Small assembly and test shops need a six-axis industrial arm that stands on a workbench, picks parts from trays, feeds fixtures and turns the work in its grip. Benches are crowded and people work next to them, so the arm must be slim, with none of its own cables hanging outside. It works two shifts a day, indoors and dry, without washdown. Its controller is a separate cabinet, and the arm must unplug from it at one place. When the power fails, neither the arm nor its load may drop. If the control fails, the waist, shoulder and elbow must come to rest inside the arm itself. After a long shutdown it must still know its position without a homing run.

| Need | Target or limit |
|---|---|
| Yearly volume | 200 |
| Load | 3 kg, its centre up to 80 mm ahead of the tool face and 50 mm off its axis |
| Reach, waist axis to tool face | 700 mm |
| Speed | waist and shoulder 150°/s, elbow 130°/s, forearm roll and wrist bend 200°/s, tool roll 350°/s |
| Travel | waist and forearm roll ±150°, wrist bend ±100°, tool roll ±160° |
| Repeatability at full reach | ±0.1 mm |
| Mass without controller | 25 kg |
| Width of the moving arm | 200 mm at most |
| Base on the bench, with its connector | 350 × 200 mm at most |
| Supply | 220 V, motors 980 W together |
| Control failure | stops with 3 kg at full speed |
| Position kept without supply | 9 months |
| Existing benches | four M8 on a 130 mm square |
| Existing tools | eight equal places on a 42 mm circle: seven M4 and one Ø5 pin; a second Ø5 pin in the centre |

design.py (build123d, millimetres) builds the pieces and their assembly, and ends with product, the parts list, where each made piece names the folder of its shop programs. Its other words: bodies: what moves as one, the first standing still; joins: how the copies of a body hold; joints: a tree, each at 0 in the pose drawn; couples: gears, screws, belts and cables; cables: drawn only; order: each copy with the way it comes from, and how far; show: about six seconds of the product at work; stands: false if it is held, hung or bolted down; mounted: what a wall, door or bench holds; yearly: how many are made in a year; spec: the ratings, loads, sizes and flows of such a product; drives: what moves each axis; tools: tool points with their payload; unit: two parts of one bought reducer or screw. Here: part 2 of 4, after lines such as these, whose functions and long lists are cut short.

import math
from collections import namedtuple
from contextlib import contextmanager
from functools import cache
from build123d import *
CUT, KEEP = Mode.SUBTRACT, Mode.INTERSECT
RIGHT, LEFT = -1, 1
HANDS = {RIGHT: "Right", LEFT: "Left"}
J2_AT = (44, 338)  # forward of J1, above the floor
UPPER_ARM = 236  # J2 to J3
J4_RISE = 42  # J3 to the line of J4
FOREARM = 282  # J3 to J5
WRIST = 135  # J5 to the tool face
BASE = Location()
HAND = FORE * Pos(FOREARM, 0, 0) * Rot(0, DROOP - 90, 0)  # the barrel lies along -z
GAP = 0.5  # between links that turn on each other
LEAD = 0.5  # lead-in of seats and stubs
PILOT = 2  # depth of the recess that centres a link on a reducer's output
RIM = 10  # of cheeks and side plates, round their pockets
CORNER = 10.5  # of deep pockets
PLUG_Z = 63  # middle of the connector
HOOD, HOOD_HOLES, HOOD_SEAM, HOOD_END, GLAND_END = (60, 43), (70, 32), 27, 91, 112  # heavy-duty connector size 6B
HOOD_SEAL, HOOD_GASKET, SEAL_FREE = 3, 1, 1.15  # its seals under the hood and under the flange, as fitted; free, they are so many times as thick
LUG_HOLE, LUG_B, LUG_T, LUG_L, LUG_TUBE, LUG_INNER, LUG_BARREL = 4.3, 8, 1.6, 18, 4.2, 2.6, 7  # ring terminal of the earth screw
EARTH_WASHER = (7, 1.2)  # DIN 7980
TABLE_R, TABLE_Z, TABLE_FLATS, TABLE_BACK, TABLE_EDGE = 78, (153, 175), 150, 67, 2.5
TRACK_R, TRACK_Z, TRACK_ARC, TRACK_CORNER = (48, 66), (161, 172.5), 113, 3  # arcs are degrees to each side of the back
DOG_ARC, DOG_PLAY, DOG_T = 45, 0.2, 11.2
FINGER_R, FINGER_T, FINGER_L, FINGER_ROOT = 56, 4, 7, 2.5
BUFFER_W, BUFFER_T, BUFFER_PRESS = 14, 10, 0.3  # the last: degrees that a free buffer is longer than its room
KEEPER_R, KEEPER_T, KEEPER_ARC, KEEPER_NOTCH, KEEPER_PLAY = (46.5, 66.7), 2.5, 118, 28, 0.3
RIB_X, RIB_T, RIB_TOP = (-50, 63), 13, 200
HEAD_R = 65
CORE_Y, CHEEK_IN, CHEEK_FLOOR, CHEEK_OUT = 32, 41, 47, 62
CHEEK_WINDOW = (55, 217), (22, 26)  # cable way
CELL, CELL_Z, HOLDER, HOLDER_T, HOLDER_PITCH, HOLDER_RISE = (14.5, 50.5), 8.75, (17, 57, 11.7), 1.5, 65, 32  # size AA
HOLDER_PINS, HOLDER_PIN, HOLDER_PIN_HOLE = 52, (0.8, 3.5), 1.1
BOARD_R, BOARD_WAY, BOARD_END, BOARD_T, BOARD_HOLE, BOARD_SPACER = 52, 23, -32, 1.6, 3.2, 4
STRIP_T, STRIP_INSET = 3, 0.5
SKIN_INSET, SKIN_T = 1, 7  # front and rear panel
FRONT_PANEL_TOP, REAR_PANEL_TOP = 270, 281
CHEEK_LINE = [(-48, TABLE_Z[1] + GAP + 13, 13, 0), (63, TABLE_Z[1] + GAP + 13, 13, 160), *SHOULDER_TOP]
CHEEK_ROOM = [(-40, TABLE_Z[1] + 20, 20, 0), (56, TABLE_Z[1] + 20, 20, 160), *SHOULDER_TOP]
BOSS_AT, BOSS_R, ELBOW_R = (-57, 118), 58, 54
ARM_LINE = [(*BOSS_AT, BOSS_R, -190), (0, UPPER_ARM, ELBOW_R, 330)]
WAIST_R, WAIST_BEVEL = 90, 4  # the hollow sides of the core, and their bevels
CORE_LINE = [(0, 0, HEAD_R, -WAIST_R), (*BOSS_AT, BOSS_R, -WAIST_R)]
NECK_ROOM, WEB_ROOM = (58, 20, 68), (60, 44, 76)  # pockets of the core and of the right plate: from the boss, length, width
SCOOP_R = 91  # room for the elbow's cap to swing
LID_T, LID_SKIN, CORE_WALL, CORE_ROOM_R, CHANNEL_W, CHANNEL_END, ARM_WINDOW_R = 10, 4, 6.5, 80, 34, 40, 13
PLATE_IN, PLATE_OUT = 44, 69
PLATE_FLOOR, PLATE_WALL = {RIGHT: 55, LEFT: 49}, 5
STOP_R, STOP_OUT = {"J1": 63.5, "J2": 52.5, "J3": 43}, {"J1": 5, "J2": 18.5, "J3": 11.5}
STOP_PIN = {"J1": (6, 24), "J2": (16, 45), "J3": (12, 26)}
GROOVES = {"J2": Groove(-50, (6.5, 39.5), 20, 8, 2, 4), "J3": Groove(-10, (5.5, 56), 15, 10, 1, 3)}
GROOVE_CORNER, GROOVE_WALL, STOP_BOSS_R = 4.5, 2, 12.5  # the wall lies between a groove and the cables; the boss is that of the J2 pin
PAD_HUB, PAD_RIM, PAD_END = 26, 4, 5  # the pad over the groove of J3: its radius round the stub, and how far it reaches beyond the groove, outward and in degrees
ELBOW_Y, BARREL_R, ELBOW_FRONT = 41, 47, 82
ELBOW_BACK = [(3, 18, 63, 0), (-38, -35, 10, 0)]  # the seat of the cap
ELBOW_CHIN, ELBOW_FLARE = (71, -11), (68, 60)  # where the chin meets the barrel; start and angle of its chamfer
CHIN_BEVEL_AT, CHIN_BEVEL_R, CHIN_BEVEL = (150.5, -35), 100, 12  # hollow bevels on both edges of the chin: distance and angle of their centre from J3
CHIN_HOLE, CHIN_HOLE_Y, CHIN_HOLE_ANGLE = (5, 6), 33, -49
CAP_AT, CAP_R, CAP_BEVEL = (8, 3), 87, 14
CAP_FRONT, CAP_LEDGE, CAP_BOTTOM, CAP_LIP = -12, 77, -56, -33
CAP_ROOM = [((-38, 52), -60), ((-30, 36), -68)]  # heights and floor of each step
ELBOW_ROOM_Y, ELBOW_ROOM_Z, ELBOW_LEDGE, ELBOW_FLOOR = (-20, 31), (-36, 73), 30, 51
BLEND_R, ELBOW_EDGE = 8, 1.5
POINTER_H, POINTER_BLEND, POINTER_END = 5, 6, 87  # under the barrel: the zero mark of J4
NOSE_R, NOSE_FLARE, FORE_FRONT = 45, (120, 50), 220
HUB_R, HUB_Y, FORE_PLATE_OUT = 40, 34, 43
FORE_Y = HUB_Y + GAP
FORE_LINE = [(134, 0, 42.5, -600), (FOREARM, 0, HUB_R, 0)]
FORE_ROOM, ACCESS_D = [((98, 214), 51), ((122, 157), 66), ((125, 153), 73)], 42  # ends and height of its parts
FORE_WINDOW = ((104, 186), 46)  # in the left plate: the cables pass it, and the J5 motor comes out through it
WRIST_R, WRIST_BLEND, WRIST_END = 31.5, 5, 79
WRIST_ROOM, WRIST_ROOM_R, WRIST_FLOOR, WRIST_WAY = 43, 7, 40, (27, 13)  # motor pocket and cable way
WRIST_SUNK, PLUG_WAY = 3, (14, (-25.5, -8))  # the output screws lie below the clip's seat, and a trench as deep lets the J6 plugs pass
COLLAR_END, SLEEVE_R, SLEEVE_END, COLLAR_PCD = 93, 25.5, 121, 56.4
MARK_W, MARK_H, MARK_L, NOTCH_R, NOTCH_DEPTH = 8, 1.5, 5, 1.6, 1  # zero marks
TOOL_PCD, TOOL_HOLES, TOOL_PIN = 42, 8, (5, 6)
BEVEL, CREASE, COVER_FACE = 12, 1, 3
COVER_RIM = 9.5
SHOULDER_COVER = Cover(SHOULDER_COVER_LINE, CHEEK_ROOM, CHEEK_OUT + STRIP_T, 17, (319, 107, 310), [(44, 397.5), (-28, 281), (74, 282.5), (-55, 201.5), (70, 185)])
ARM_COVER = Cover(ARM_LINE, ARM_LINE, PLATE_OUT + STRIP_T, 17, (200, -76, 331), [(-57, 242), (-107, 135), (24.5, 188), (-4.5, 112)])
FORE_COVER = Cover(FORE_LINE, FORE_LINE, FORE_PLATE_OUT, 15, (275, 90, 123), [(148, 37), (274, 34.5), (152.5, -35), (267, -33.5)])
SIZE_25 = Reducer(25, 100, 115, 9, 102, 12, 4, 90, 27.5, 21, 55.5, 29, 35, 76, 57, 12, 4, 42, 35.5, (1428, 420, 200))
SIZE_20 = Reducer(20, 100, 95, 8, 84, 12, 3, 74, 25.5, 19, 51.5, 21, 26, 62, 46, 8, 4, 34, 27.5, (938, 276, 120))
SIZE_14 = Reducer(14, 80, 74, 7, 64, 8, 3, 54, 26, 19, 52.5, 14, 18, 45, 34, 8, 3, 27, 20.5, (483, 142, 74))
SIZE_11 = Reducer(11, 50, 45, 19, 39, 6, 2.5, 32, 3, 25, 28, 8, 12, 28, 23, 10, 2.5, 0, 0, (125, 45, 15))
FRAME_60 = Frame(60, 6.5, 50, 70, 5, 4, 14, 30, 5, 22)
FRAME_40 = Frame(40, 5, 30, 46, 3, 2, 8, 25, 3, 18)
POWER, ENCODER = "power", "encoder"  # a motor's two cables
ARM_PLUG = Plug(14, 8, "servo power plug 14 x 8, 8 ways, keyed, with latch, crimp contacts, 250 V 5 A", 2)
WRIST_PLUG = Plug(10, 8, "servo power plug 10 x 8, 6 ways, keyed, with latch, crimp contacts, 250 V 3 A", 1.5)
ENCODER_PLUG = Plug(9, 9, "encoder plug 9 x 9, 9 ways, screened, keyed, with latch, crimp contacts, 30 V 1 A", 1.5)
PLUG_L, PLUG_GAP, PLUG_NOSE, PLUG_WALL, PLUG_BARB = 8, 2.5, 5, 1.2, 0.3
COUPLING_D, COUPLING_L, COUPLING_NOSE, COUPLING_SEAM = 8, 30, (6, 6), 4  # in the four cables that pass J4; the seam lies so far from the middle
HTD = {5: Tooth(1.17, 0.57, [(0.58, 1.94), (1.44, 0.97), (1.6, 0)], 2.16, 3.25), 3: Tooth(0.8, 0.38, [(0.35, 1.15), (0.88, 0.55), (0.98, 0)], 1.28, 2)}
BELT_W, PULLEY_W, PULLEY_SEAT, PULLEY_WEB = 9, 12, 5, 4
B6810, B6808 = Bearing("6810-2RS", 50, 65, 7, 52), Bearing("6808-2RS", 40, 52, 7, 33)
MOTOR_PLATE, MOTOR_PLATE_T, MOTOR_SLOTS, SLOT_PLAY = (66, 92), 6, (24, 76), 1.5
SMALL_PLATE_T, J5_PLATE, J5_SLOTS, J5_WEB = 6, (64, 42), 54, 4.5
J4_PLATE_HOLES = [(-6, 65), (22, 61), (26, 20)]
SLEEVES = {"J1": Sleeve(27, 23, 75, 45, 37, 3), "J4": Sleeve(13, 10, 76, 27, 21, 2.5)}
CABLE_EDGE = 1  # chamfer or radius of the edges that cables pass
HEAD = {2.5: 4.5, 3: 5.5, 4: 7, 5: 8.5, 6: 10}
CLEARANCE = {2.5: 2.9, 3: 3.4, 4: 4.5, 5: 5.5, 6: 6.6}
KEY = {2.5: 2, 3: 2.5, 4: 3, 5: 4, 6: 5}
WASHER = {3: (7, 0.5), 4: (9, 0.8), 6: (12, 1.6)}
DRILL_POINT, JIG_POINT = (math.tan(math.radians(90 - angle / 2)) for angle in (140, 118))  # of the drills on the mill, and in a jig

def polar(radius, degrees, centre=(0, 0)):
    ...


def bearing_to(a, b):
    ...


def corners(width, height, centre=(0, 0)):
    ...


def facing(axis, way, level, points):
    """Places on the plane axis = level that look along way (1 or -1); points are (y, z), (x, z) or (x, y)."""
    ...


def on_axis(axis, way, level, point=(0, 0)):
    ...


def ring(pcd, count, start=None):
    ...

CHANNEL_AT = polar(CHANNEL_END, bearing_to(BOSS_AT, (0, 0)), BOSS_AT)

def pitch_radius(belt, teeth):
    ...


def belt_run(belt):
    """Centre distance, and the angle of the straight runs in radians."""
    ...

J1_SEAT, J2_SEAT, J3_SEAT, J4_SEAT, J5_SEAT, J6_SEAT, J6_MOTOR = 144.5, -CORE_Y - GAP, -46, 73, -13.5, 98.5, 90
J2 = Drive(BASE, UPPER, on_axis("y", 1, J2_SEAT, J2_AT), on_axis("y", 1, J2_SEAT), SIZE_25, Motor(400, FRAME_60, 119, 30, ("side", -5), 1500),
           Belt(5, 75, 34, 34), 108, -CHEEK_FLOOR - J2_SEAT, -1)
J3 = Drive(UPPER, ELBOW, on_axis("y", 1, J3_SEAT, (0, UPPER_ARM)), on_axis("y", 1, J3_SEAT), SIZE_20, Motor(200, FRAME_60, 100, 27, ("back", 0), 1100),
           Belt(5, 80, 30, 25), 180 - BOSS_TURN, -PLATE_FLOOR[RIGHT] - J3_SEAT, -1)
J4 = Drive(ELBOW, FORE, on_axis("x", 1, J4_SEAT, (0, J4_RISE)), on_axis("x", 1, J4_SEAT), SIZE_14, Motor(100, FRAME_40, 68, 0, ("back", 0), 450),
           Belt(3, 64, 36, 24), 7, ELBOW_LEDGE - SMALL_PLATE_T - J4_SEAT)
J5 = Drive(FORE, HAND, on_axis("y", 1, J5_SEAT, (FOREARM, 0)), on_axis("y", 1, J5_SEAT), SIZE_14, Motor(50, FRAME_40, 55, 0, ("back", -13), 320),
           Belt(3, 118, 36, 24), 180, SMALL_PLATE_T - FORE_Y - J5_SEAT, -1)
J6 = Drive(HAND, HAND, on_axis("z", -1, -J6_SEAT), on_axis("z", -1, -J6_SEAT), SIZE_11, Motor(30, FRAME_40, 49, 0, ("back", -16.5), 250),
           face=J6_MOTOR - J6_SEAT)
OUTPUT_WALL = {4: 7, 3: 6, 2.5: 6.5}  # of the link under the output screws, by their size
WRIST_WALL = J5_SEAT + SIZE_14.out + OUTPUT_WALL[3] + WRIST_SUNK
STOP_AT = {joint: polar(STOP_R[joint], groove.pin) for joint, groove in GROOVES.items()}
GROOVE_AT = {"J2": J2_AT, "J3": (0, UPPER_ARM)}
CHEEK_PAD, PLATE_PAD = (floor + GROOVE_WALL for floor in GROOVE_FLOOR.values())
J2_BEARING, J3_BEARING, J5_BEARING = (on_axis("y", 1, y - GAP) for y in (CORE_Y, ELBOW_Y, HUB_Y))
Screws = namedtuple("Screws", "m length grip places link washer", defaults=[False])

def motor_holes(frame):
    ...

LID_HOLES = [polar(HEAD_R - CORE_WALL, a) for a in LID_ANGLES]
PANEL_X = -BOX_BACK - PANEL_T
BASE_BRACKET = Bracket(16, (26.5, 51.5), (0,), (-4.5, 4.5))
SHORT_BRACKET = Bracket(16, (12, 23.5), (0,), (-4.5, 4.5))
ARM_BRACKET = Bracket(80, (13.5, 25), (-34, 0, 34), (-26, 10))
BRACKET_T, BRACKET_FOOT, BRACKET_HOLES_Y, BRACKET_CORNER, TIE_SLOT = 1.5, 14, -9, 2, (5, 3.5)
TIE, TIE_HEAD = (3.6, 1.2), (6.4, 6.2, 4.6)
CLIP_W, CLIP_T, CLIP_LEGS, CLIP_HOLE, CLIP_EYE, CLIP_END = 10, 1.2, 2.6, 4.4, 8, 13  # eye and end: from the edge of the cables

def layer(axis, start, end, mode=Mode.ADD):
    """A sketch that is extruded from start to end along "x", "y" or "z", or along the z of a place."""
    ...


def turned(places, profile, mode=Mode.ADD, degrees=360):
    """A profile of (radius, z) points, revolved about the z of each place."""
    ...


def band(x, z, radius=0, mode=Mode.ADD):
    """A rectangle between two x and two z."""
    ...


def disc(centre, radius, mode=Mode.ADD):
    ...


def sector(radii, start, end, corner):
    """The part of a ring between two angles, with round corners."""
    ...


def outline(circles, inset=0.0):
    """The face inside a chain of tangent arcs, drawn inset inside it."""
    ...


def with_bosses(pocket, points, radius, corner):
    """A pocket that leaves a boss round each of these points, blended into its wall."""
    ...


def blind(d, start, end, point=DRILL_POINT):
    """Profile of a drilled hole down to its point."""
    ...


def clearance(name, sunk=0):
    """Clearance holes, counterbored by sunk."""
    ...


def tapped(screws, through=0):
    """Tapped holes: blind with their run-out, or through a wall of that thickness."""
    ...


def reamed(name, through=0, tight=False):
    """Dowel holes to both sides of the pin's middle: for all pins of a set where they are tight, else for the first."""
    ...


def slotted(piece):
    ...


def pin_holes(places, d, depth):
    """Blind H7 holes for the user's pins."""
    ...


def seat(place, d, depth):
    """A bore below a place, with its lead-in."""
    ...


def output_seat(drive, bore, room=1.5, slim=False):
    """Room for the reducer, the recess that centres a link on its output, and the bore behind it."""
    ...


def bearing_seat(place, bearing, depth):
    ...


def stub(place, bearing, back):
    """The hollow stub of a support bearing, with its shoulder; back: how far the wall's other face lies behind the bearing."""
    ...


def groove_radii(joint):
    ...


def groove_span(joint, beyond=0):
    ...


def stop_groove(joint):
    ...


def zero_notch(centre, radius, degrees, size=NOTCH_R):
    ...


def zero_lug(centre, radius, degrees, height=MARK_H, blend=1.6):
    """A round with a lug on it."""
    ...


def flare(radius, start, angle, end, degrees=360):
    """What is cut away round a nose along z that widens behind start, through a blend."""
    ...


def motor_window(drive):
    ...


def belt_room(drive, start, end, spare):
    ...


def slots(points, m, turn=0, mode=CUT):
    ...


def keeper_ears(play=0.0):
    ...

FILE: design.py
def make_stop_dog():
    low, inner, outer = TRACK_Z[0], TRACK_R[0] + DOG_PLAY, TRACK_R[1] - DOG_PLAY
    with BuildPart() as dog:
        with layer("x", -TRACK_R[1], -FINGER_R) as finger:
            band((-FINGER_T / 2, FINGER_T / 2), (low - FINGER_L, low))
            band((-FINGER_T - FINGER_ROOT, FINGER_T + FINGER_ROOT), (low, low + DOG_T))
            fillet(finger.vertices().sort_by_distance((0, low))[:2], FINGER_ROOT)
        with layer("z", low - FINGER_L, low + DOG_T, KEEP):
            Circle(outer)
        with layer("z", low, low + DOG_T):
            add(sector((inner, outer), 180 - DOG_ARC, 180 + DOG_ARC, 1))
    return dog.part


def make_stop_buffer():  # polyurethane rubber, 95 Shore A; the track leaves it room to swell
    half = (TRACK_ARC - DOG_ARC + BUFFER_PRESS) / 2
    with BuildPart() as buffer:
        with layer("z", 0, BUFFER_T):
            add(sector((TRACK_R[1] - BUFFER_W, TRACK_R[1]), -half, half, TRACK_CORNER))
    return buffer.part


def groove_buffer(joint):  # polyurethane rubber, 95 Shore A, with a seat for the pin
    groove, outer = GROOVES[joint], groove_radii(joint)[1]
    half = (groove.arc[1] - groove.arc[0]) / 2
    with BuildPart() as buffer:
        with layer("z", -groove.ply / 2, groove.ply / 2):
            add(sector((outer - groove.width, outer), -half, half, GROOVE_CORNER))
            disc(polar(STOP_R[joint], -half - groove.arc[0]), STOP_PIN[joint][0] / 2, CUT)
    return buffer.part


def make_j2_buffer():  # two plies make one buffer
    return groove_buffer("J2")


def make_j3_buffer():
    return groove_buffer("J3")


def make_stop_keeper():
    with BuildPart() as keeper:
        with layer("z", TRACK_Z[0] - KEEPER_T, TRACK_Z[0]):
            add(sector(KEEPER_R, 180 - KEEPER_ARC, 180 + KEEPER_ARC, 2))
            keeper_ears()
            add(sector((FINGER_R - GAP, TABLE_R), 180 - KEEPER_NOTCH, 180 + KEEPER_NOTCH, 1.5), mode=CUT)  # the finger's way
        clearance("Keeper screw")
    return keeper.part


def cheek_blank(side):
    hand = HANDS[side]
    with BuildPart() as cheek:
        with layer("y", side * CHEEK_IN, side * CHEEK_OUT):
            add(outline(CHEEK_LINE))
        with layer("y", side * (CORE_Y + GAP), side * CHEEK_IN):
            disc(J2_AT, HEAD_R)
        with layer("y", side * CHEEK_FLOOR, side * CHEEK_OUT, CUT):
            room = outline(CHEEK_ROOM, RIM)
            add(with_bosses(room, [J2_AT], HEAD_R, 8.5) if side == LEFT else room)  # the left head holds the stop's groove
        with layer("y", side * (CORE_Y + GAP), side * (CORE_Y + GAP + MARK_L), CUT):
            zero_notch(J2_AT, HEAD_R, 0)
        motor_window(J2)
        clearance(f"{hand} cheek screw")
        clearance(f"{hand} panel screw", 13)
        tapped(f"{hand} shoulder cover screw")
        slotted(f"{hand} cheek")
    return cheek.part


def make_right_cheek():
    with BuildPart() as cheek:
        add(cheek_blank(RIGHT))
        seat(J2.seat, SIZE_25.body, CHEEK_FLOOR + J2_SEAT)
        tapped("J2 reducer screw", CHEEK_FLOOR + J2_SEAT)
        tapped("J2 plate screw", CHEEK_FLOOR - CHEEK_IN)
        reamed("Right cheek dowel")
    return cheek.part


def make_left_cheek():
    with BuildPart() as cheek:
        add(cheek_blank(LEFT))
        with layer("y", CHEEK_IN, CHEEK_FLOOR, CUT):
            with Locations(CHEEK_WINDOW[0]):
                RectangleRounded(*CHEEK_WINDOW[1], 6.5)
        chamfer([e for e in cheek.edges(Select.LAST) if abs((e % 0).Y) < 0.5], CABLE_EDGE)
        with layer("y", CHEEK_PAD, CHEEK_OUT, CUT):  # room for the battery board, and for the cables to turn into the stub
            add(outline(CHEEK_ROOM, RIM))
        stub(Pos(J2_AT[0], 0, J2_AT[1]) * J2_BEARING, B6810, CHEEK_PAD - J2_BEARING.position.Y)
        tapped("Shoulder bracket screw", CHEEK_FLOOR - CHEEK_IN)
        tapped("Battery screw")
        tapped("Board screw")
        stop_groove("J2")
    return cheek.part


def shoulder_panel(x, top):
    with BuildPart() as panel:
        with layer("y", -CHEEK_IN, CHEEK_IN):
            add(outline(CHEEK_LINE, SKIN_INSET))
            add(outline(CHEEK_LINE, SKIN_INSET + SKIN_T), mode=CUT)
            band(x, (TABLE_Z[1] + 1, top), mode=KEEP)
        for hand in HANDS.values():
            tapped(f"{hand} panel screw")
    return panel.part


def make_front_panel():
    return shoulder_panel((66, 100), FRONT_PANEL_TOP)


def make_rear_panel():
    with BuildPart() as panel:
        add(shoulder_panel((-80, -20), REAR_PANEL_TOP))
        with layer("y", -CHEEK_IN, CHEEK_IN, CUT):  # it ends short of the ribs
            band((-51, 0), (TABLE_Z[1], RIB_TOP))
    return panel.part


# ================================================================ covers
def right_cover(cover, screws):
    inner, outer = -cover.y, -cover.y - cover.height
    x, z, radius = cover.crease
    with BuildPart() as shell:
        with layer("y", inner, outer):
            add(outline(cover.line))
        chamfer(shell.edges().group_by(Axis.Y)[0], BEVEL)
        turned([on_axis("y", -1, outer, (x, z))], [(0, 1), (radius + 1, 1), (radius - CREASE, -CREASE), (0, -CREASE)], CUT)
        for inset, wall in ((COVER_RIM, 2 * COVER_FACE), (BEVEL + 1, COVER_FACE)):  # hollow in two steps
            with layer("y", inner, outer + wall, CUT):
                add(outline(cover.room, inset))
        clearance(screws, cover.height)
    return shell.part


@cache
def make_right_shoulder_cover():
    return right_cover(SHOULDER_COVER, "Right shoulder cover screw")


@cache
def make_right_arm_cover():
    return right_cover(ARM_COVER, "Right arm cover screw")


@cache
def make_right_forearm_cover():
    return right_cover(FORE_COVER, "Right forearm cover screw")


def left_cover(right):
    with BuildPart() as shell:
        mirror(right, Plane.XZ)
    return shell.part


def make_left_shoulder_cover():
    return left_cover(make_right_shoulder_cover())


def make_left_arm_cover():
    return left_cover(make_right_arm_cover())


def make_left_forearm_cover():
    return left_cover(make_right_forearm_cover())


def cover_strip(line, holes):
    with BuildPart() as strip:
        with layer("y", -STRIP_T / 2, STRIP_T / 2):
            add(outline(line, STRIP_INSET))
            add(outline(line, RIM + 1), mode=CUT)
            with Locations(*holes):
                Circle(CLEARANCE[3] / 2, mode=CUT)
    return strip.part


def make_shoulder_strip():
    return cover_strip(CHEEK_LINE, SHOULDER_COVER.holes)


def make_arm_strip():
    return cover_strip(ARM_LINE, ARM_COVER.holes)


# ================================================================ upper arm
def core_plan():
    with BuildSketch() as plan:
        add(outline(CORE_LINE))
        disc((0, UPPER_ARM), SCOOP_R, CUT)
    return plan.sketch


def waist_centres():
    span = math.hypot(*BOSS_AT)
    p, q = HEAD_R + WAIST_R, BOSS_R + WAIST_R
    spread = math.degrees(math.acos((p * p + span**2 - q * q) / (2 * p * span)))
    return [polar(p, bearing_to((0, 0), BOSS_AT) + way * spread) for way in (-1, 1)]


def core_face(side):
    """Bevels the waist on one face of the core, and marks the zero of J2 on that edge."""
    turned(facing("y", side, side * CORE_Y, waist_centres()), [(0, 0), (WAIST_R + WAIST_BEVEL, 0), (WAIST_R - 1, -WAIST_BEVEL - 1), (0, -WAIST_BEVEL - 1)], CUT)
    with layer("y", side * CORE_Y, side * (CORE_Y - MARK_L), CUT):
        zero_notch((0, 0), HEAD_R, 0)


def core_room():
    """The hollow between the core and its lid, with the cables' channel to the boss."""
    with BuildSketch() as room:
        add(outline(CORE_LINE, CORE_WALL))
        Circle(CORE_ROOM_R, mode=KEEP)
        add(outline([(0, 0, CHANNEL_W / 2, 0), (*BOSS_AT, CHANNEL_W / 2, 0)]))
        disc(STOP_AT["J2"], STOP_BOSS_R, CUT)
    return with_bosses(room.sketch, LID_HOLES, 7, 8.5)


def cable_window(start, end):
    with layer("y", start, end, CUT):
        add(outline([(*BOSS_AT, ARM_WINDOW_R, 0), (*CHANNEL_AT, ARM_WINDOW_R, 0)]))


def lightening(room, toward, start, end):
    far, length, width = room
    with layer("y", start, end, CUT):
        with Locations(polar(far, bearing_to(BOSS_AT, toward), BOSS_AT)):
            RectangleRounded(length, width, 8.5, rotation=bearing_to(BOSS_AT, toward))


def make_arm_core():
    floor, top = J2_SEAT + SIZE_25.out + OUTPUT_WALL[4], CORE_Y - LID_T
    with BuildPart() as core:
        with layer("y", -CORE_Y, top):
            add(core_plan())
        core_face(RIGHT)
        output_seat(J2, SIZE_25.shaft + 2)
        with layer("y", floor, top, CUT):
            add(core_room())
        lightening(NECK_ROOM, (0, 0), 5 - CORE_Y, top)
        motor_window(J3)
        clearance("J2 output screw")
        tapped("Lid screw")
        for hand in HANDS.values():
            tapped(f"{hand} side plate screw")
            reamed(f"{hand} side plate dowel", tight=True)
        reamed("J2 stop pin", tight=True)
    return core.part


def make_core_lid():  # a piece of its own, so that a mill reaches the core's cable ways
    with BuildPart() as lid:
        with layer("y", CORE_Y - LID_T, CORE_Y):
            add(core_plan())
        core_face(LEFT)
        with layer("y", CORE_Y - LID_T, CORE_Y - LID_SKIN, CUT):
            add(with_bosses(core_room(), [(0, 0)], B6810.od / 2 + CORE_WALL / 2 + 1, 6.5))
        bearing_seat(J2_BEARING, B6810, LID_T)
        motor_window(J3)
        cable_window(CORE_Y - LID_T, CORE_Y)
        clearance("Lid screw", LID_T)
        clearance("Left side plate screw")
        slotted("Core lid")
        reamed("J2 stop pin", STOP_PIN["J2"][1] / 2)
    return lid.part


def plate_room(pad=False):
    """A side plate's pocket; pad: it leaves the metal round the stop's groove."""
    with BuildSketch() as room:
        add(outline(ARM_LINE, PLATE_WALL))
        if pad:
            with Locations(GROOVE_AT["J3"]):
                add(sector((B6810.bore / 2, groove_radii("J3")[1] + PAD_RIM), *groove_span("J3", PAD_END), GROOVE_CORNER), mode=CUT)
                Circle(PAD_HUB, mode=CUT)
    return with_bosses(room.sketch, ARM_COVER.holes, 4.5, CORNER)


def side_plate_blank(side):
    hand = HANDS[side]
    with BuildPart() as plate:
        with layer("y", side * PLATE_IN, side * PLATE_OUT):
            add(outline(ARM_LINE))
        with layer("y", side * CORE_Y, side * PLATE_IN):
            disc(BOSS_AT, BOSS_R)
            disc((0, UPPER_ARM), SCOOP_R, CUT)
        with layer("y", side * (ELBOW_Y + GAP), side * PLATE_IN):
            with Locations(Pos(0, UPPER_ARM) * Rot(0, 0, -90)):
                Circle(ELBOW_R)
        with layer("y", side * PLATE_FLOOR[side], side * PLATE_OUT, CUT):
            add(plate_room(pad=side == LEFT))
        with layer("y", side * (ELBOW_Y + GAP), side * (ELBOW_Y + GAP + MARK_L), CUT):
            zero_notch((0, UPPER_ARM), ELBOW_R, 0)
        motor_window(J3)
        clearance(f"{hand} side plate screw", PLATE_OUT - CORE_Y)
        tapped(f"{hand} arm cover screw")
        slotted(f"{hand} side plate")
    return plate.part


def make_right_side_plate():
    with BuildPart() as plate:
        add(side_plate_blank(RIGHT))
        lightening(WEB_ROOM, (0, UPPER_ARM), -PLATE_OUT, -PLATE_FLOOR[LEFT])
        with layer(J3.seat, 0, 10, CUT):
            Circle(SIZE_20.od / 2 + 1)
        seat(J3.seat, SIZE_20.body, PLATE_FLOOR[RIGHT] + J3_SEAT)
        tapped("J3 reducer screw", PLATE_FLOOR[RIGHT] + J3_SEAT)
        tapped("J3 plate screw")
        reamed("Right side plate dowel")
    return plate.part


def make_left_side_plate():
    with BuildPart() as plate:
        add(side_plate_blank(LEFT))
        cable_window(CORE_Y, PLATE_OUT)
        with layer("y", PLATE_PAD, PLATE_OUT, CUT):
            add(plate_room())
        stub(Pos(0, 0, UPPER_ARM) * J3_BEARING, B6810, PLATE_PAD - J3_BEARING.position.Y)
        tapped("Arm bracket screw", PLATE_FLOOR[LEFT] - PLATE_IN)
        stop_groove("J3")
    return plate.part


# ================================================================ elbow
def cap_seat(play=0.0):
    """The back of the elbow, seen from the side."""
    (x, z, radius, _), heel = ELBOW_BACK
    with BuildSketch() as back:
        add(outline([(x, z + play, radius + play, 0), heel]))
        band((-CAP_R, CAP_R), (CAP_BOTTOM, CAP_LEDGE + play), mode=KEEP)
        fillet(back.vertices().group_by(Axis.Y)[-1].sort_by(Axis.X)[0], 10)
    return back.sketch


def chin_flare():
    """What is cut away under the barrel, along J4 and with y downward; the pointer's rib stays."""
    end = ELBOW_FRONT + 1
    with BuildPart() as waste:
        add(flare(BARREL_R, *ELBOW_FLARE, end, 180))
        with layer("x", -MARK_W / 2, MARK_W / 2, CUT):
            Rectangle(4 * ELBOW_FRONT, 4 * ELBOW_FRONT)
        fillet([e for e in waste.edges() if abs(abs((p := e @ 0.5).X) - MARK_W / 2) < 0.01 and p.Z < end - 1 and p.Y < 2 * BARREL_R], POINTER_BLEND)
    return waste.part


def make_elbow():
    top = J4_RISE + BARREL_R
    chin = polar(ELBOW_R, bearing_to((0, 0), ELBOW_CHIN) - math.degrees(math.acos(ELBOW_R / math.hypot(*ELBOW_CHIN))))
    with BuildPart() as elbow:
        with layer("y", -ELBOW_Y, ELBOW_Y) as profile:
            add(cap_seat())
            Circle(ELBOW_R)
            Polygon((CAP_FRONT, 0), chin, ELBOW_CHIN, (ELBOW_FRONT, ELBOW_CHIN[1]), (ELBOW_FRONT, top + 1), (CAP_FRONT, top + 1), align=None)
            fillet(profile.vertices().sort_by_distance((CAP_LIP + 3, ELBOW_BACK[1][1] - ELBOW_BACK[1][2]))[0], 8.5)
        with layer("x", -CAP_R, ELBOW_FRONT, CUT):  # the round top
            band((-BARREL_R, BARREL_R), (J4_RISE, top + 2))
            disc((0, J4_RISE), BARREL_R, CUT)
        chamfer([e for e in elbow.edges().group_by(Axis.X)[-1] if (e @ 0.5).Z > 0], ELBOW_EDGE)
        along_j4 = on_axis("x", 1, 0, (0, J4_RISE)) * Rot(0, 0, -90)
        add(along_j4 * flare(BARREL_R + POINTER_H, *ELBOW_FLARE, ELBOW_FRONT + 1, 180), mode=CUT)
        add(along_j4 * chin_flare(), mode=CUT)
        turned([on_axis("y", side, side * ELBOW_Y, polar(*CHIN_BEVEL_AT)) for side in HANDS],
               [(0, 0), (CHIN_BEVEL_R, 0), (CHIN_BEVEL_R - CHIN_BEVEL, -CHIN_BEVEL), (0, -CHIN_BEVEL)], CUT)
        turned([Rot(0, -CHIN_HOLE_ANGLE, 0) * on_axis("x", 1, ELBOW_R, (CHIN_HOLE_Y, 0))], [(0, 1), *blind(CHIN_HOLE[0], 1, -CHIN_HOLE[1], JIG_POINT)], CUT)
        with layer("x", ELBOW_FRONT, POINTER_END):
            disc((0, J4_RISE), BARREL_R + POINTER_H)
            band((-MARK_W / 2, MARK_W / 2), (-BARREL_R, J4_RISE - BARREL_R), mode=KEEP)
        with layer("x", POINTER_END - NOTCH_DEPTH, POINTER_END, CUT):
            band((-NOTCH_R, NOTCH_R), (-BARREL_R, 0))
        for side in HANDS:  # the zero marks of J3
            with layer("y", side * ELBOW_Y, side * (ELBOW_Y - NOTCH_DEPTH), CUT):
                with Locations((ELBOW_R + 1, 0)):
                    SlotCenterToCenter(MARK_L, 2 * NOTCH_R)
        with layer("x", -CAP_R, ELBOW_LEDGE, CUT):
            band(ELBOW_ROOM_Y, ELBOW_ROOM_Z, CORNER)
        belt_room(J4, ELBOW_LEDGE - J4_SEAT, ELBOW_FLOOR - J4_SEAT, 3)
        with layer(J4.seat, 0, ELBOW_FRONT - J4_SEAT, CUT):
            Circle(SIZE_14.od / 2 + 1)
        seat(J4.seat, SIZE_14.body, SIZE_14.depth + 1)
        output_seat(J3, 0)
        bearing_seat(J3_BEARING, B6810, ELBOW_Y - ELBOW_ROOM_Y[1] + 3)
        clearance("J3 output screw")
        tapped("J4 reducer screw")
        tapped("J4 plate screw")
        tapped("Cap top screw", 5)
        tapped("Cap bottom screw", 14)
        reamed("J3 stop pin", tight=True)
    return elbow.part

def make_elbow_cap():
    with BuildPart() as cap:
        with layer("y", -ELBOW_Y, ELBOW_Y):
            disc(CAP_AT, CAP_R)
        chamfer(cap.edges().filter_by(GeomType.CIRCLE), CAP_BEVEL)
        with layer("y", -ELBOW_Y, ELBOW_Y, KEEP):
            band((-CAP_R, CAP_FRONT), (0, CAP_R + CAP_AT[1]))
            band((-CAP_R, CAP_LIP), (CAP_BOTTOM, 0))
            add(cap_seat(0.1), mode=CUT)
        for heights, floor in CAP_ROOM:  # room for the J4 motor's cables
            with layer("x", floor, 0, CUT):
                band((BEVEL + 4 - ELBOW_Y, ELBOW_Y - BEVEL - 4), heights, 6.5)
        clearance("Cap top screw", 7)
        clearance("Cap bottom screw", 6)
    return cap.part


def make_j4_motor_plate():
    centre = J4.mount.position.Y, J4.mount.position.Z
    with BuildPart() as plate:
        with layer("x", ELBOW_LEDGE - SMALL_PLATE_T, ELBOW_LEDGE):
            band((-15, ELBOW_ROOM_Y[1] - 0.5), (ELBOW_ROOM_Z[0] + 5, ELBOW_ROOM_Z[1] - SLOT_PLAY - GAP), CORNER)
            with Locations((ELBOW_ROOM_Y[0], J4_RISE)):  # open to one side, so that the plate comes off the cables
                SlotCenterToCenter(-2 * ELBOW_ROOM_Y[0], SLEEVES["J4"].od + 6, mode=CUT)
            disc(centre, FRAME_40.pilot / 2, CUT)
            slots(J4_PLATE_HOLES, 3, 90)
        tapped("J4 motor screw", SMALL_PLATE_T)
        tapped("Elbow bracket screw", SMALL_PLATE_T)
    return plate.part


# ================================================================ forearm
def make_forearm_body():
    x, _, radius, _ = FORE_LINE[0]
    rear = ELBOW_FRONT + 2 * GAP
    with BuildPart() as body:
        with layer("y", -ELBOW_Y, ELBOW_Y) as profile:
            add(outline(FORE_LINE))
            Polygon((rear, -NOSE_R - 1), (x - 4, -NOSE_R - 1), (x + 10, 4 - radius), (x + 10, radius - 4), (x - 4, NOSE_R + 1), (rear, NOSE_R + 1), align=None)
            band((rear, FORE_FRONT), (-60, 60), mode=KEEP)
            fillet([v for v in profile.vertices() if x - 4 < v.X < x + 10], CORNER)
        add(on_axis("x", -1, 0) * flare(NOSE_R, -NOSE_FLARE[0], NOSE_FLARE[1], 0), mode=CUT)
        with layer("x", rear, POINTER_END + MARK_L, CUT):
            zero_notch((0, 0), NOSE_R, -90)
        for side in HANDS:  # seats of the side plates
            with layer("y", side * FORE_Y, side * ELBOW_Y, CUT):
                disc((x, 0), radius + GAP)
                band((x - 15, FORE_FRONT), (-60, 60))
        with layer("y", -FORE_Y, FORE_Y, CUT):
            for ends, height in FORE_ROOM:
                band(ends, (-height / 2, height / 2), 6.5)
        with layer("x", FOREARM / 2, FORE_FRONT, CUT):  # a way for the driver to the output screws
            Circle(ACCESS_D / 2)
        output_seat(J4, SLEEVES["J4"].od, -2, slim=True)
        with layer(J4.output, SIZE_14.out, SIZE_14.out + 1.5, CUT):
            Circle(SLEEVES["J4"].pcd / 2 + 2)
        clearance("J4 output screw")
        tapped("J4 sleeve screw", OUTPUT_WALL[3])
        for hand in HANDS.values():
            tapped(f"{hand} forearm screw")
            reamed(f"{hand} forearm dowel", tight=True)
    return body.part


def forearm_plate_blank(side):
    hand = HANDS[side]
    with BuildPart() as plate:
        with layer("y", side * FORE_Y, side * FORE_PLATE_OUT):
            add(outline(FORE_LINE))
            add(zero_lug((FOREARM, 0), HUB_R, 0))
        with layer("y", side * FORE_Y, side * FORE_PLATE_OUT, CUT):
            zero_notch((FOREARM, 0), HUB_R + MARK_H, 0)
        clearance(f"{hand} forearm screw", 5)
        tapped(f"{hand} forearm cover screw")
        slotted(f"{hand} forearm plate")
    return plate.part


def make_right_forearm_plate():
    with BuildPart() as plate:
        add(forearm_plate_blank(RIGHT))
        with layer("y", -FORE_Y, J5_SEAT):  # reaches into the wrist and carries the reducer
            disc((FOREARM, 0), SIZE_14.od / 2 - 0.5)
        seat(J5.seat, SIZE_14.body, FORE_PLATE_OUT + J5_SEAT)
        floor = -J5_WEB - FORE_Y - J5_SEAT
        with layer(J5.line, floor, floor - 5, CUT):
            add(outline([(0, 0, SIZE_14.body / 2 + 1, 0), (belt_run(J5.belt)[0] + J5_SLOTS / 2 - 10, 0, 18, 0)]))
        with layer(J5.mount, 0, 20, CUT):
            SlotCenterToCenter(2 * SLOT_PLAY, FRAME_40.pilot)
            slots(ring(J5_SLOTS, 2, 0), 3, mode=Mode.ADD)
        tapped("J5 reducer screw")
        reamed("Right forearm dowel", 10)
    return plate.part


def make_left_forearm_plate():
    x, height = FORE_WINDOW
    with BuildPart() as plate:
        add(forearm_plate_blank(LEFT))
        with layer("y", FORE_Y, FORE_PLATE_OUT, CUT):
            band(x, (-height / 2, height / 2), CORNER)
        stub(Pos(FOREARM, 0, 0) * J5_BEARING, B6808, FORE_PLATE_OUT - J5_BEARING.position.Y)
        tapped("Forearm clip screw", FORE_PLATE_OUT - FORE_Y)
    return plate.part


def make_j5_motor_plate():
    with BuildPart() as plate:
        with layer("z", 0, SMALL_PLATE_T):
            RectangleRounded(*J5_PLATE, 3)
            Circle(FRAME_40.pilot / 2, mode=CUT)
            with Locations(*motor_holes(FRAME_40), *ring(J5_SLOTS, 2, 0)):
                Circle(FRAME_40.m / 2, mode=CUT)
    return plate.part


# ================================================================ wrist
def make_wrist_housing():
    with BuildPart() as wrist:
        with layer("y", -HUB_R - 5, HUB_R + 5):
            Circle(HUB_R)
        with layer("z", -WRIST_END, -10):
            Circle(WRIST_R)
        fillet([e for e in wrist.edges() if e.geom_type not in (GeomType.CIRCLE, GeomType.LINE)], WRIST_BLEND)
        with layer("z", -WRIST_END, HUB_R, KEEP):
            Rectangle(3 * HUB_R, 2 * HUB_Y)
        for side in HANDS:
            with layer("y", side * HUB_Y, side * (HUB_Y - MARK_L)):
                add(zero_lug((0, 0), HUB_R, 0))
        with layer("y", -HUB_Y, HUB_Y, CUT):
            zero_notch((0, 0), HUB_R + MARK_H, 0)
        output_seat(J5, 0, 1)
        bearing_seat(J5_BEARING, B6808, HUB_Y - GAP - WRIST_WALL)
        with layer("z", -WRIST_END, -WRIST_FLOOR, CUT):
            RectangleRounded(WRIST_ROOM, WRIST_ROOM, WRIST_ROOM_R)
        with layer("z", -WRIST_FLOOR, -20.5, CUT):  # cable way
            band((-WRIST_WAY[0] / 2, WRIST_WAY[0] / 2), (WRIST_ROOM / 2 - WRIST_WAY[1], WRIST_ROOM / 2), 6.2)
        with layer("y", WRIST_WALL - WRIST_SUNK, HUB_Y, CUT):
            band((-PLUG_WAY[0] / 2, PLUG_WAY[0] / 2), PLUG_WAY[1], 3.2)
        clearance("J5 output screw", WRIST_SUNK)
        tapped("Collar screw")
        tapped("Wrist clip screw", OUTPUT_WALL[3] + WRIST_SUNK)
        reamed("Collar dowel", tight=True)
    return wrist.part


def make_collar():
    with BuildPart() as collar:
        with layer("z", -WRIST_END, -COLLAR_END):
            Circle(WRIST_R)
        with layer("z", -COLLAR_END, -SLEEVE_END):
            add(zero_lug((0, 0), SLEEVE_R, 180, 5, 3.2))
        with layer("z", -WRIST_END, -J6_MOTOR, CUT):
            RectangleRounded(WRIST_ROOM, WRIST_ROOM, WRIST_ROOM_R)
        with layer("z", -J6_SEAT, -SLEEVE_END, CUT):
            Circle(SIZE_11.od / 2 + 0.5)
        seat(J6.seat, SIZE_11.body, SIZE_11.depth + GAP)
        seat(on_axis("z", 1, -J6_MOTOR), FRAME_40.pilot, J6_SEAT - J6_MOTOR)
        clearance("Collar screw")
        tapped("J6 reducer screw", J6_SEAT - J6_MOTOR)
        tapped("J6 motor screw")
        reamed("Collar dowel")
        slotted("Collar")
    return collar.part


def make_tool_flange():
    back = -SLEEVE_END - GAP
    with BuildPart() as flange:
        with layer("z", back, -WRIST):
            Circle(SLEEVE_R)
        with layer("z", back, back - 7):
            add(zero_lug((0, 0), SLEEVE_R, 180, 5, 3.2))
        output_seat(J6, 0)
        pin, *holes = facing("z", -1, -WRIST, ring(TOOL_PCD, TOOL_HOLES, 180))
        clearance("J6 output screw", 8)
        tapped(Screws(4, 6, 0, holes, HAND))
        pin_holes([pin, on_axis("z", -1, -WRIST)], *TOOL_PIN)
    return flange.part


# ================================================================ brackets of the harness
def bent_bracket(size):
    half, (low, top) = size.length / 2, size.bar
    with BuildPart() as bracket:
        with layer("x", -half, half) as section:
            band((-BRACKET_FOOT, 0), (0, BRACKET_T))
            band((-BRACKET_T, 0), (0, top))
            fillet(section.vertices().sort_by_distance((-BRACKET_T, BRACKET_T))[0], BRACKET_T)
            fillet(section.vertices().sort_by_distance((0, 0))[0], 2 * BRACKET_T)
        fillet(bracket.edges().filter_by(Axis.Y).group_by(Axis.Z)[-1] + bracket.edges().filter_by(Axis.Z).group_by(Axis.Y)[0], BRACKET_CORNER)
        with layer("y", -BRACKET_T, 0, CUT):
            with Locations(*[(x, low - TIE_SLOT[1] / 2) for x in size.ties]):
                RectangleRounded(*TIE_SLOT, 0.5)
        with layer("z", 0, BRACKET_T, CUT):
            with Locations(*[(x, BRACKET_HOLES_Y) for x in size.screws]):
                Circle(CLEARANCE[3] / 2)
    return bracket.part


def make_base_bracket():
    return bent_bracket(BASE_BRACKET)


def make_short_bracket():
    return bent_bracket(SHORT_BRACKET)


def make_arm_bracket():
    return bent_bracket(ARM_BRACKET)


# ================================================================ bought parts
@cache
def make_screw(m, length, washer=False):  # ISO 4762
    head, tip = HEAD[m] / 2, 0.12 * m
    with BuildPart() as screw:
        turned([BASE], [(0, m), (head - 0.1 * m, m), (head, 0.9 * m), (head, 0), (m / 2, 0), (m / 2, tip - length), (m / 2 - tip, -length), (0, -length)])
        if washer:
            with layer("z", -WASHER[m][1], 0):
                Circle(WASHER[m][0] / 2)
        with layer("z", 0.45 * m, m, CUT):
            RegularPolygon(KEY[m] / 2, 6, major_radius=False)
    return screw.part


@cache
def make_set_screw(m, length):  # ISO 4026
    with BuildPart() as screw:
        turned([BASE], [(0, 0), (m / 2, 0), (m / 2, 0.12 * m - length), (0.38 * m, -length), (0, -length)])
        with layer("z", -0.39 * length, 0, CUT):
            RegularPolygon(m / 4, 6, major_radius=False)
    return screw.part


@cache
def make_dowel(d, length):  # ISO 2338, and ISO 8734 for the stop pins
    r, end = d / 2, 0.1 * d
    with BuildPart() as pin:
        turned([BASE], [(0, 0), (r - end, 0), (r, end), (r, length - end), (r - end, length), (0, length)])
    return pin.part


@cache
def make_reducer_housing(r):
    top = r.out - PILOT - 1
    with BuildPart() as case:
        turned([BASE], [(r.shaft / 2 + 0.45, -r.depth), (r.body / 2 - 0.8, -r.depth), (r.body / 2, 0.8 - r.depth), (r.body / 2, 0), (r.od / 2, 0),
                        (r.od / 2, r.flange), (r.body / 2, r.flange), (r.body / 2, top), (r.face / 2 + 0.45, top), (r.face / 2 + 0.45, 2), (r.shaft / 2 + 0.45, 2)])
        with layer("z", 0, r.flange, CUT):
            with Locations(*ring(r.pcd, r.n)):
                Circle(r.m / 2 + 0.25)
    return case.part


@cache
def make_reducer_output(r):  # flexspline and inner ring of the crossed roller bearing
    with BuildPart() as output:
        turned([BASE], [(r.shaft / 2 + 0.45, 2.3), (r.face / 2, 2.3), (r.face / 2, r.out - LEAD), (r.face / 2 - LEAD, r.out), (r.shaft / 2 + 0.45, r.out)])
        with layer("z", r.out - 1.5 * r.out_m - 0.5, r.out, CUT):
            with Locations(*ring(r.out_pcd, r.out_n)):
                Circle(r.out_m / 2)
    return output.part


def keyed_bore(frame, play=0.0):
    Circle(frame.shaft / 2)
    band((0, frame.shaft / 2 + 0.4 * frame.key + play), (-frame.key / 2, frame.key / 2))


@cache
def make_wave_generator(r):
    low = r.out + 1 - r.length
    with BuildPart() as shaft:
        with layer("z", low, r.out + 1):
            Circle(r.shaft / 2)
        if r.hub:
            with layer("z", low, -r.depth - 0.4):
                Circle(r.hub / 2)
            with layer("z", low, low + 5, CUT):
                with Locations(*ring(r.hub_pcd, 6, 0)):
                    Circle(1.5)
        with layer("z", low, r.out + 1 if r.hub else J6_MOTOR + FRAME_40.shaft_length + 1 - J6_SEAT, CUT):
            Circle(r.bore / 2) if r.hub else keyed_bore(FRAME_40, 0.1)
    return shaft.part


def stator_end(motor):
    return motor.frame.encoder + motor.brake - motor.length


def make_motor(motor):  # frame and stator
    f, end = motor.frame, stator_end(motor)
    with BuildPart() as case:
        with layer("z", -f.flange, 0):
            Rectangle(f.side, f.side)
            Circle(0.66 * f.side, mode=KEEP)
            with Locations(*motor_holes(f)):
                Circle(CLEARANCE[f.m] / 2, mode=CUT)
        with layer("z", end, -f.flange):
            RegularPolygon(f.side / 2, 8, major_radius=False, rotation=22.5)
        with layer("z", 0, 2.5):
            Circle(f.pilot / 2)
        turned([BASE], [(0, 3), (f.shaft / 2 + 0.2, 3), (f.shaft / 2 + 0.2, -8), (f.side / 4 + 0.4, -8), (f.side / 4 + 0.4, end + 4),
                        (f.shaft / 2 + 0.2, end + 4), (f.shaft / 2 + 0.2, end), (0, end)], CUT)
    return case.part


def make_rotor(motor):
    f = motor.frame
    with BuildPart() as rotor:
        with layer("z", 8 - motor.length, f.shaft_length):
            Circle(f.shaft / 2)
        with layer("z", stator_end(motor) + 4.3, -8.3):  # magnets
            Circle(f.side / 4)
        with layer("z", 9, f.shaft_length):
            keyed_bore(f)
    return rotor.part


def make_brake(motor):
    with BuildPart() as brake:
        with layer("z", stator_end(motor) - motor.brake, stator_end(motor)):
            RegularPolygon(motor.frame.side / 2 - 1, 8, major_radius=False, rotation=22.5)
            Circle(motor.frame.shaft / 2 + 0.2, mode=CUT)
    return brake.part


def plugs_of(motor):
    return {POWER: ARM_PLUG if motor.frame is FRAME_60 else WRIST_PLUG, ENCODER: ENCODER_PLUG}


def socket(motor, kind):
    """Where the power cable or the encoder cable plugs in, looking along the cable."""
    f, (face, y) = motor.frame, motor.sockets
    pitch = sum(plug.width for plug in plugs_of(motor).values()) / 2 + PLUG_GAP
    apart = pitch / 2 if kind == ENCODER else -pitch / 2
    if face == "side":
        return on_axis("x", -1, -f.side / 2, (y + apart, f.encoder / 2 - motor.length)) * Rot(0, 0, 90)
    return on_axis("z", -1, -motor.length, (apart, y))


def plug_nose(plug, play=0.0):
    """A bevelled corner keys the plug."""
    with BuildSketch() as nose:
        Rectangle(plug.width - 2 * (PLUG_WALL + play), plug.height - 2 * (PLUG_WALL + play))
        chamfer(nose.vertices().sort_by_distance((plug.width, -plug.height))[0], 1.5)
    return nose.sketch


def make_encoder(motor):
    f = motor.frame
    with BuildPart() as cap:
        with layer("z", 2 - motor.length, f.encoder - motor.length):
            Circle(f.side / 2 - (5 if f is FRAME_60 else 1))
        chamfer(cap.edges().group_by(Axis.Z)[0], 1)
        for kind, plug in plugs_of(motor).items():
            mouth = socket(motor, kind)
            with layer(mouth, -14, 0):
                RectangleRounded(plug.width, plug.height, 2)
            with layer(mouth, -PLUG_NOSE, 0, CUT):
                add(plug_nose(plug))
            with layer(mouth, -PLUG_NOSE, -PLUG_NOSE / 2, CUT):  # takes the plug's latch
                band((-2, 2), (0, plug.height / 2 - PLUG_WALL + 2 * PLUG_BARB))
        with layer("z", 7.5 - motor.length, f.encoder - motor.length, CUT):
            Circle(f.shaft / 2 + 0.2)
    return cap.part


@cache
def make_plug(size):
    wall = size.height / 2 - PLUG_WALL
    with BuildPart() as plug:
        with layer("z", 0, PLUG_L):
            RectangleRounded(size.width, size.height, 2)
        with layer("z", 0.2 - PLUG_NOSE, 0):
            add(plug_nose(size, 0.1))
        with layer("x", -1.5, 1.5):  # the latch, with a slit behind it
            Polygon((wall - 0.1, 0.2 - PLUG_NOSE), (wall + PLUG_BARB, -PLUG_NOSE / 2 - 0.1), (wall - 0.1, -PLUG_NOSE / 2 - 0.1), align=None)
        with layer("x", -size.width / 2, size.width / 2, CUT):
            band((wall - 1.4, wall - 0.8), (-PLUG_NOSE, PLUG_L / 2))
    return plug.part


def make_coupling_socket():  # the half toward the controller, with the shrouded contacts
    r, (nose, depth), end = COUPLING_D / 2, COUPLING_NOSE, -COUPLING_L / 2
    with BuildPart() as half:
        turned([BASE], [(0, end), (r - 1.5, end), (r, end + 4), (r, COUPLING_SEAM), (nose / 2, COUPLING_SEAM),
                        (nose / 2, COUPLING_SEAM - depth), (0, COUPLING_SEAM - depth)])
    return half.part


def make_coupling_plug():
    r, (nose, depth), end = COUPLING_D / 2, COUPLING_NOSE, COUPLING_L / 2
    with BuildPart() as half:
        turned([BASE], [(0, end), (r - 1.5, end), (r, end - 4), (r, COUPLING_SEAM), (nose / 2, COUPLING_SEAM),
                        (nose / 2, COUPLING_SEAM - depth), (0, COUPLING_SEAM - depth)])
    return half.part


def pulley_blank(belt, teeth, outer_flange):
    """The two pulleys of a belt have one flange each, on opposite sides: they guide it both ways, and it slides on sideways."""
    tooth = HTD[belt.pitch]
    tip = pitch_radius(belt, teeth) - tooth.land
    with BuildPart() as pulley:
        with layer("z", 0, PULLEY_W):
            Circle(tip)
            with PolarLocations(tip, teeth):
                SlotOverall(2 * tooth.depth, tooth.groove, mode=CUT)
        with layer("z", *((PULLEY_W - 1, PULLEY_W) if outer_flange else (0, 1))):
            Circle(round(tip) + 1.5)
    return pulley.part


def make_input_pulley(drive):
    r = drive.reducer
    with BuildPart() as pulley:
        add(pulley_blank(drive.belt, drive.belt.driven, drive.shaft < 0))
        turned([BASE], [(0, 0), (r.hub / 2, 0), (r.hub / 2, PULLEY_SEAT), (r.bore / 2, PULLEY_SEAT), (r.bore / 2, PULLEY_SEAT + PULLEY_WEB),
                        (r.hub_pcd / 2 + 3.25, PULLEY_SEAT + PULLEY_WEB), (r.hub_pcd / 2 + 3.25, PULLEY_W), (0, PULLEY_W)], CUT)
        with Locations(*ring(r.hub_pcd, 6, 0)):
            Cylinder(CLEARANCE[3] / 2, 2 * PULLEY_W, mode=CUT)
    return pulley.part


def set_screw_size(drive):
    return (4, 6) if drive.motor.frame is FRAME_60 else (3, 4)


def set_screw_at(drive):
    f = drive.motor.frame
    return on_axis("x", 1, f.shaft / 2 + 0.4 * f.key + set_screw_size(drive)[1], (0, PULLEY_W / 2))


def make_motor_pulley(drive):
    m, length = set_screw_size(drive)
    with BuildPart() as pulley:
        add(pulley_blank(drive.belt, drive.belt.driver, drive.shaft > 0))
        with layer("z", 0, PULLEY_W, CUT):
            keyed_bore(drive.motor.frame, 0.1)
        with layer(set_screw_at(drive), -length, 15, CUT):
            Circle(m / 2)
    return pulley.part


def make_belt(belt):
    tooth, (span, slant) = HTD[belt.pitch], belt_run(belt)
    r1, r2, run = pitch_radius(belt, belt.driven), pitch_radius(belt, belt.driver), span * math.cos(slant)

    def along(s, h):  # clockwise from the top of the driven pulley, h outside the pitch line
        for centre, radius, start, wrap, next_radius in (((0, 0), r1, math.pi / 2 - slant, math.pi - 2 * slant, r2),
                                                         ((span, 0), r2, slant - math.pi / 2, math.pi + 2 * slant, r1)):
            if s < run:
                return polar(s, math.degrees(start) - 90, polar(radius + h, math.degrees(start), centre))
            s -= run
            if s < next_radius * wrap:
                return polar(next_radius + h, math.degrees(start - s / next_radius), (span - centre[0], 0))
            s -= next_radius * wrap

    flank = [(-u, depth) for u, depth in tooth.flank[::-1]] + tooth.flank
    with BuildPart() as loop:
        with layer("z", -BELT_W / 2, BELT_W / 2):
            add(outline([(0, 0, r1 + tooth.back, 0), (span, 0, r2 + tooth.back, 0)]))
            Polygon(*[along((k + 0.5) * belt.pitch + u, -tooth.land - depth) for k in range(belt.teeth) for u, depth in flank][::-1], align=None, mode=CUT)
    return loop.part


@cache
def make_bearing_ring(bearing, outer):
    step = bearing.bore / 2 + 0.28 * (bearing.od - bearing.bore) / 2
    a, b = (step + 0.1, bearing.od / 2) if outer else (bearing.bore / 2, step)
    with BuildPart() as race:
        with layer("z", -bearing.width, 0):
            Circle(b)
            Circle(a, mode=CUT)
        pitch, ball = (bearing.od + bearing.bore) / 4, 0.15 * (bearing.od - bearing.bore)
        with Locations((0, 0, -bearing.width / 2)):
            Torus(pitch, ball) if outer else Torus(pitch, ball + 0.05, mode=CUT)
        if outer:
            for z in (-bearing.width, -0.4):
                with layer("z", z, z + 0.4, CUT):
                    Circle(b - 1.8)
    return race.part


def make_port_plug():
    with BuildPart() as plug:
        turned([BASE], [(0, 2), (4.7, 2), (5, 1.7), (5, 0), (3, 0), (3, -5), (0, -5)])
        with layer("z", -1.5, 2, CUT):
            RegularPolygon(2, 6, major_radius=False)
    return plug.part


def make_access_plug():
    r = ACCESS_D / 2
    with BuildPart() as plug:
        turned([BASE], [(0, 1.2), (r + 2, 1.2), (r + 2, 0), (r, 0), (r, -6.6), (r + 0.4, -6.6), (r - 0.5, -9), (r - 1.2, -9), (r - 1.2, 0), (0, 0)])
    return plug.part


def make_tie(anchor, x):  # pulled tight round its cables and the bracket's bar, and cut off at the head
    (width, thickness), top, loop = TIE, anchor.size.bar[1], bundle(anchor, x)
    with BuildPart() as tie:
        with layer("x", -width / 2, width / 2):
            add(outline(loop, -thickness))
        with layer("z", top, top + TIE_HEAD[2]):
            band((-TIE_HEAD[0] / 2, TIE_HEAD[0] / 2), (-TIE_HEAD[1], 0) if anchor.size is BASE_BRACKET else (-BRACKET_T, TIE_HEAD[1] - BRACKET_T))
        with layer("x", -TIE_HEAD[0], TIE_HEAD[0], CUT):
            add(outline(loop))
    return tie.part


def make_clip(d):
    r, end = d / 2, d / 2 + CLIP_END
    with BuildPart() as clip:
        with layer("y", -CLIP_W / 2, CLIP_W / 2):
            disc((0, r + CLIP_T), r + CLIP_T)
            band((0, end), (0, CLIP_LEGS))
            disc((0, r + CLIP_T), r, CUT)
            band((0, end), (CLIP_T, CLIP_LEGS - CLIP_T), mode=CUT)
        fillet(clip.edges().filter_by(Axis.Z).group_by(Axis.X)[-1], 0.4 * CLIP_W)
        with Locations((r + CLIP_EYE, 0)):
            Hole(CLIP_HOLE / 2)
    return clip.part


def make_spacer():
    with BuildPart() as spacer:
        turned([BASE], [(BOARD_HOLE / 2, 0), (3, 0), (3, BOARD_SPACER), (BOARD_HOLE / 2, BOARD_SPACER)])
    return spacer.part


def make_cell():
    with BuildPart() as cell:
        with layer("y", -CELL[1] / 2, CELL[1] / 2):
            disc((0, CELL_Z), CELL[0] / 2)
    return cell.part


def make_battery_holder():  # its sides reach past the cell's middle and spring apart
    width, length, height = HOLDER
    with BuildPart() as holder:
        with layer("z", 0, height):
            Rectangle(width, length)
        with layer("z", 0, HOLDER_T):
            RectangleRounded(8, HOLDER_PITCH + 7, 3)
            with Locations(*ring(HOLDER_PITCH, 2)):
                Circle(CLEARANCE[3] / 2, mode=CUT)
        with layer("z", -HOLDER_PIN[1], 0):
            with Locations(*ring(HOLDER_PINS, 2)):
                Circle(HOLDER_PIN[0] / 2)
        with layer("y", -CELL[1] / 2, CELL[1] / 2, CUT):
            disc((0, CELL_Z), CELL[0] / 2)
            band((1 - width / 2, width / 2 - 1), (HOLDER_T, CELL_Z))
        with layer("x", -width / 2, width / 2, CUT):  # slits free the sides, and leave room for two fingers
            for side in HANDS:
                band((side * (CELL[1] / 2 - 12), side * CELL[1] / 2), (HOLDER_T, height))
    return holder.part


def make_earth_lug():
    end = LUG_L - LUG_B / 2
    with BuildPart() as lug:
        with layer("z", 0, LUG_T):
            Circle(LUG_B / 2)
            band((-0.1, LUG_B / 2 + 0.1), (-LUG_B / 2, LUG_B / 2))
            Circle(LUG_HOLE / 2, mode=CUT)
        with BuildSketch(Plane.YZ.offset(LUG_B / 2)):  # the flat palm opens into the tube
            band((-LUG_B / 2, LUG_B / 2), (0, LUG_T), 0.2 * LUG_T)
        with BuildSketch(Plane.YZ.offset(end - LUG_BARREL)):
            band((-LUG_TUBE / 2, LUG_TUBE / 2), (0, LUG_TUBE), LUG_TUBE / 2 - 0.02)
        loft()
        for d, mode in ((LUG_TUBE, Mode.ADD), (LUG_INNER, CUT)):
            with layer("x", end - LUG_BARREL, end, mode):
                disc((0, LUG_TUBE / 2), d / 2)
        with Locations((end - LUG_BARREL + 1.3, 0, LUG_TUBE)):  # to see that the wire is home
            Cylinder(0.8, LUG_TUBE, mode=CUT)
    return lug.part


def make_earth_washer():
    outside, thickness = EARTH_WASHER
    with BuildPart() as washer:
        with layer("z", 0, thickness):
            Circle(outside / 2)
            Circle(outside / 2 - thickness, mode=CUT)
            band((0, outside), (-0.1, 0.1), mode=CUT)
    return washer.part


# The connector is drawn along z from the panel's face, x across the robot and y up.
CONNECTOR_AT = Plane((PANEL_X, 0, PLUG_Z), x_dir=(0, -1, 0), z_dir=(-1, 0, 0)).location
LEVER_PIVOT, LEVER_CATCH = (0, 15), (0, 37)


def connector_flange(start, end):
    with layer("z", start, end):
        RectangleRounded(HOOD[0] + 20, HOOD[1], 3)
        RectangleRounded(HOOD[0] - 5, HOOD[1] - 8, 2, mode=CUT)
        with Locations(*corners(*HOOD_HOLES)):
            Circle(CLEARANCE[3] / 2, mode=CUT)


def connector_wall(start, end):
    with layer("z", start, end):
        RectangleRounded(HOOD[0] - 1, HOOD[1] - 3, 3)
        RectangleRounded(HOOD[0] - 5, HOOD[1] - 8, 2, mode=CUT)


def make_connector_housing():
    with BuildPart() as housing:
        connector_flange(HOOD_GASKET, 4)
        connector_wall(4, HOOD_SEAM - HOOD_SEAL)
        for side in HANDS:
            with layer("x", side * (HOOD[0] / 2 - 1), side * (HOOD[0] / 2 + 4)):
                disc(LEVER_PIVOT, 3.5)
    return housing.part


def make_connector_gasket():
    with BuildPart() as gasket:
        connector_flange(0, HOOD_GASKET * SEAL_FREE)
    return gasket.part


def make_connector_seal():
    with BuildPart() as seal:
        connector_wall(HOOD_SEAM - HOOD_SEAL, HOOD_SEAM + HOOD_SEAL * (SEAL_FREE - 1))
    return seal.part


def make_connector_insert():
    with BuildPart() as insert:
        with layer("z", 15, HOOD_SEAM + 12):
            RectangleRounded(HOOD[0] - 5, HOOD[1] - 8, 2)
    return insert.part


def make_connector_hood():
    neck = HOOD_SEAM + 26
    with BuildPart() as hood:
        with layer("z", HOOD_SEAM, neck):
            RectangleRounded(*HOOD, 3)
        with BuildSketch(Plane.XY.offset(neck)):
            RectangleRounded(*HOOD, 3)
        with BuildSketch(Plane.XY.offset(HOOD_END)):
            RectangleRounded(HOOD[0] - 18, HOOD[1] - 3, 3)
        loft()
        with layer("y", HOOD[1] / 2 - 2.2, HOOD[1] / 2, CUT):  # grip recess
            Polygon((-20, neck + 8), (20, neck + 8), (15, HOOD_END - 4), (-15, HOOD_END - 4), align=None)
        with layer("y", HOOD[1] / 2, HOOD[1] / 2 + 1.2):
            band((-1.5, 1.5), (HOOD_SEAM + 12, neck))
        with layer("x", -HOOD[0] / 2 - 3.5, HOOD[0] / 2 + 3.5):
            disc(LEVER_CATCH, 2.5)
        with layer("z", HOOD_SEAM, neck + 15, CUT):
            RectangleRounded(HOOD[0] - 14, HOOD[1] - 8, 2)
        with layer("z", HOOD_SEAM, HOOD_SEAM + 12, CUT):
            RectangleRounded(HOOD[0] - 5, HOOD[1] - 8, 2)
        with layer("z", neck, HOOD_END, CUT):
            Circle(12.5)
    return hood.part


def make_connector_lever():
    half, top = HOOD[0] / 2 + 0.2, HOOD[1] / 2 + 2
    with BuildPart() as lever:
        for side in HANDS:
            with layer("x", side * half, side * (half + 1.8)):
                add(outline([(*LEVER_PIVOT, 6.5, 0), (top - 3, 33, 5, 0), (top - 4, 42, 4, 0), (4, 42, 6, 0)]))
                add(outline([(8, 42, 5, 0), (-3, 42, 3.5, 0)]))
                disc(LEVER_PIVOT, 3.5, CUT)
                disc(LEVER_CATCH, 2.5, CUT)
                band((-8, 0), (LEVER_CATCH[1] - 10, LEVER_CATCH[1] + 1), mode=CUT)
                disc((5, 26), 2, CUT)
        with layer("x", -half - 1.8, half + 1.8):
            Polygon((top - 1.5, 30), (top + 0.5, 28.5), (top + 6, 34), (top + 4, 35.5), align=None)
    return lever.part


def make_connector_gland():  # M25
    with BuildPart() as gland:
        turned([BASE], [(0, HOOD_END - 6), (12.5, HOOD_END - 6), (12.5, GLAND_END - 4), (12, GLAND_END - 1), (10, GLAND_END), (0, GLAND_END)])
        for start, end in ((HOOD_END, HOOD_END + 3), (HOOD_END + 6, GLAND_END - 4)):
            with layer("z", start, end):
                RegularPolygon(14, 6, major_radius=False)
                Circle(15.6, mode=KEEP)
        with layer("z", HOOD_END - 6, GLAND_END, CUT):
            Circle(8)
    return gland.part
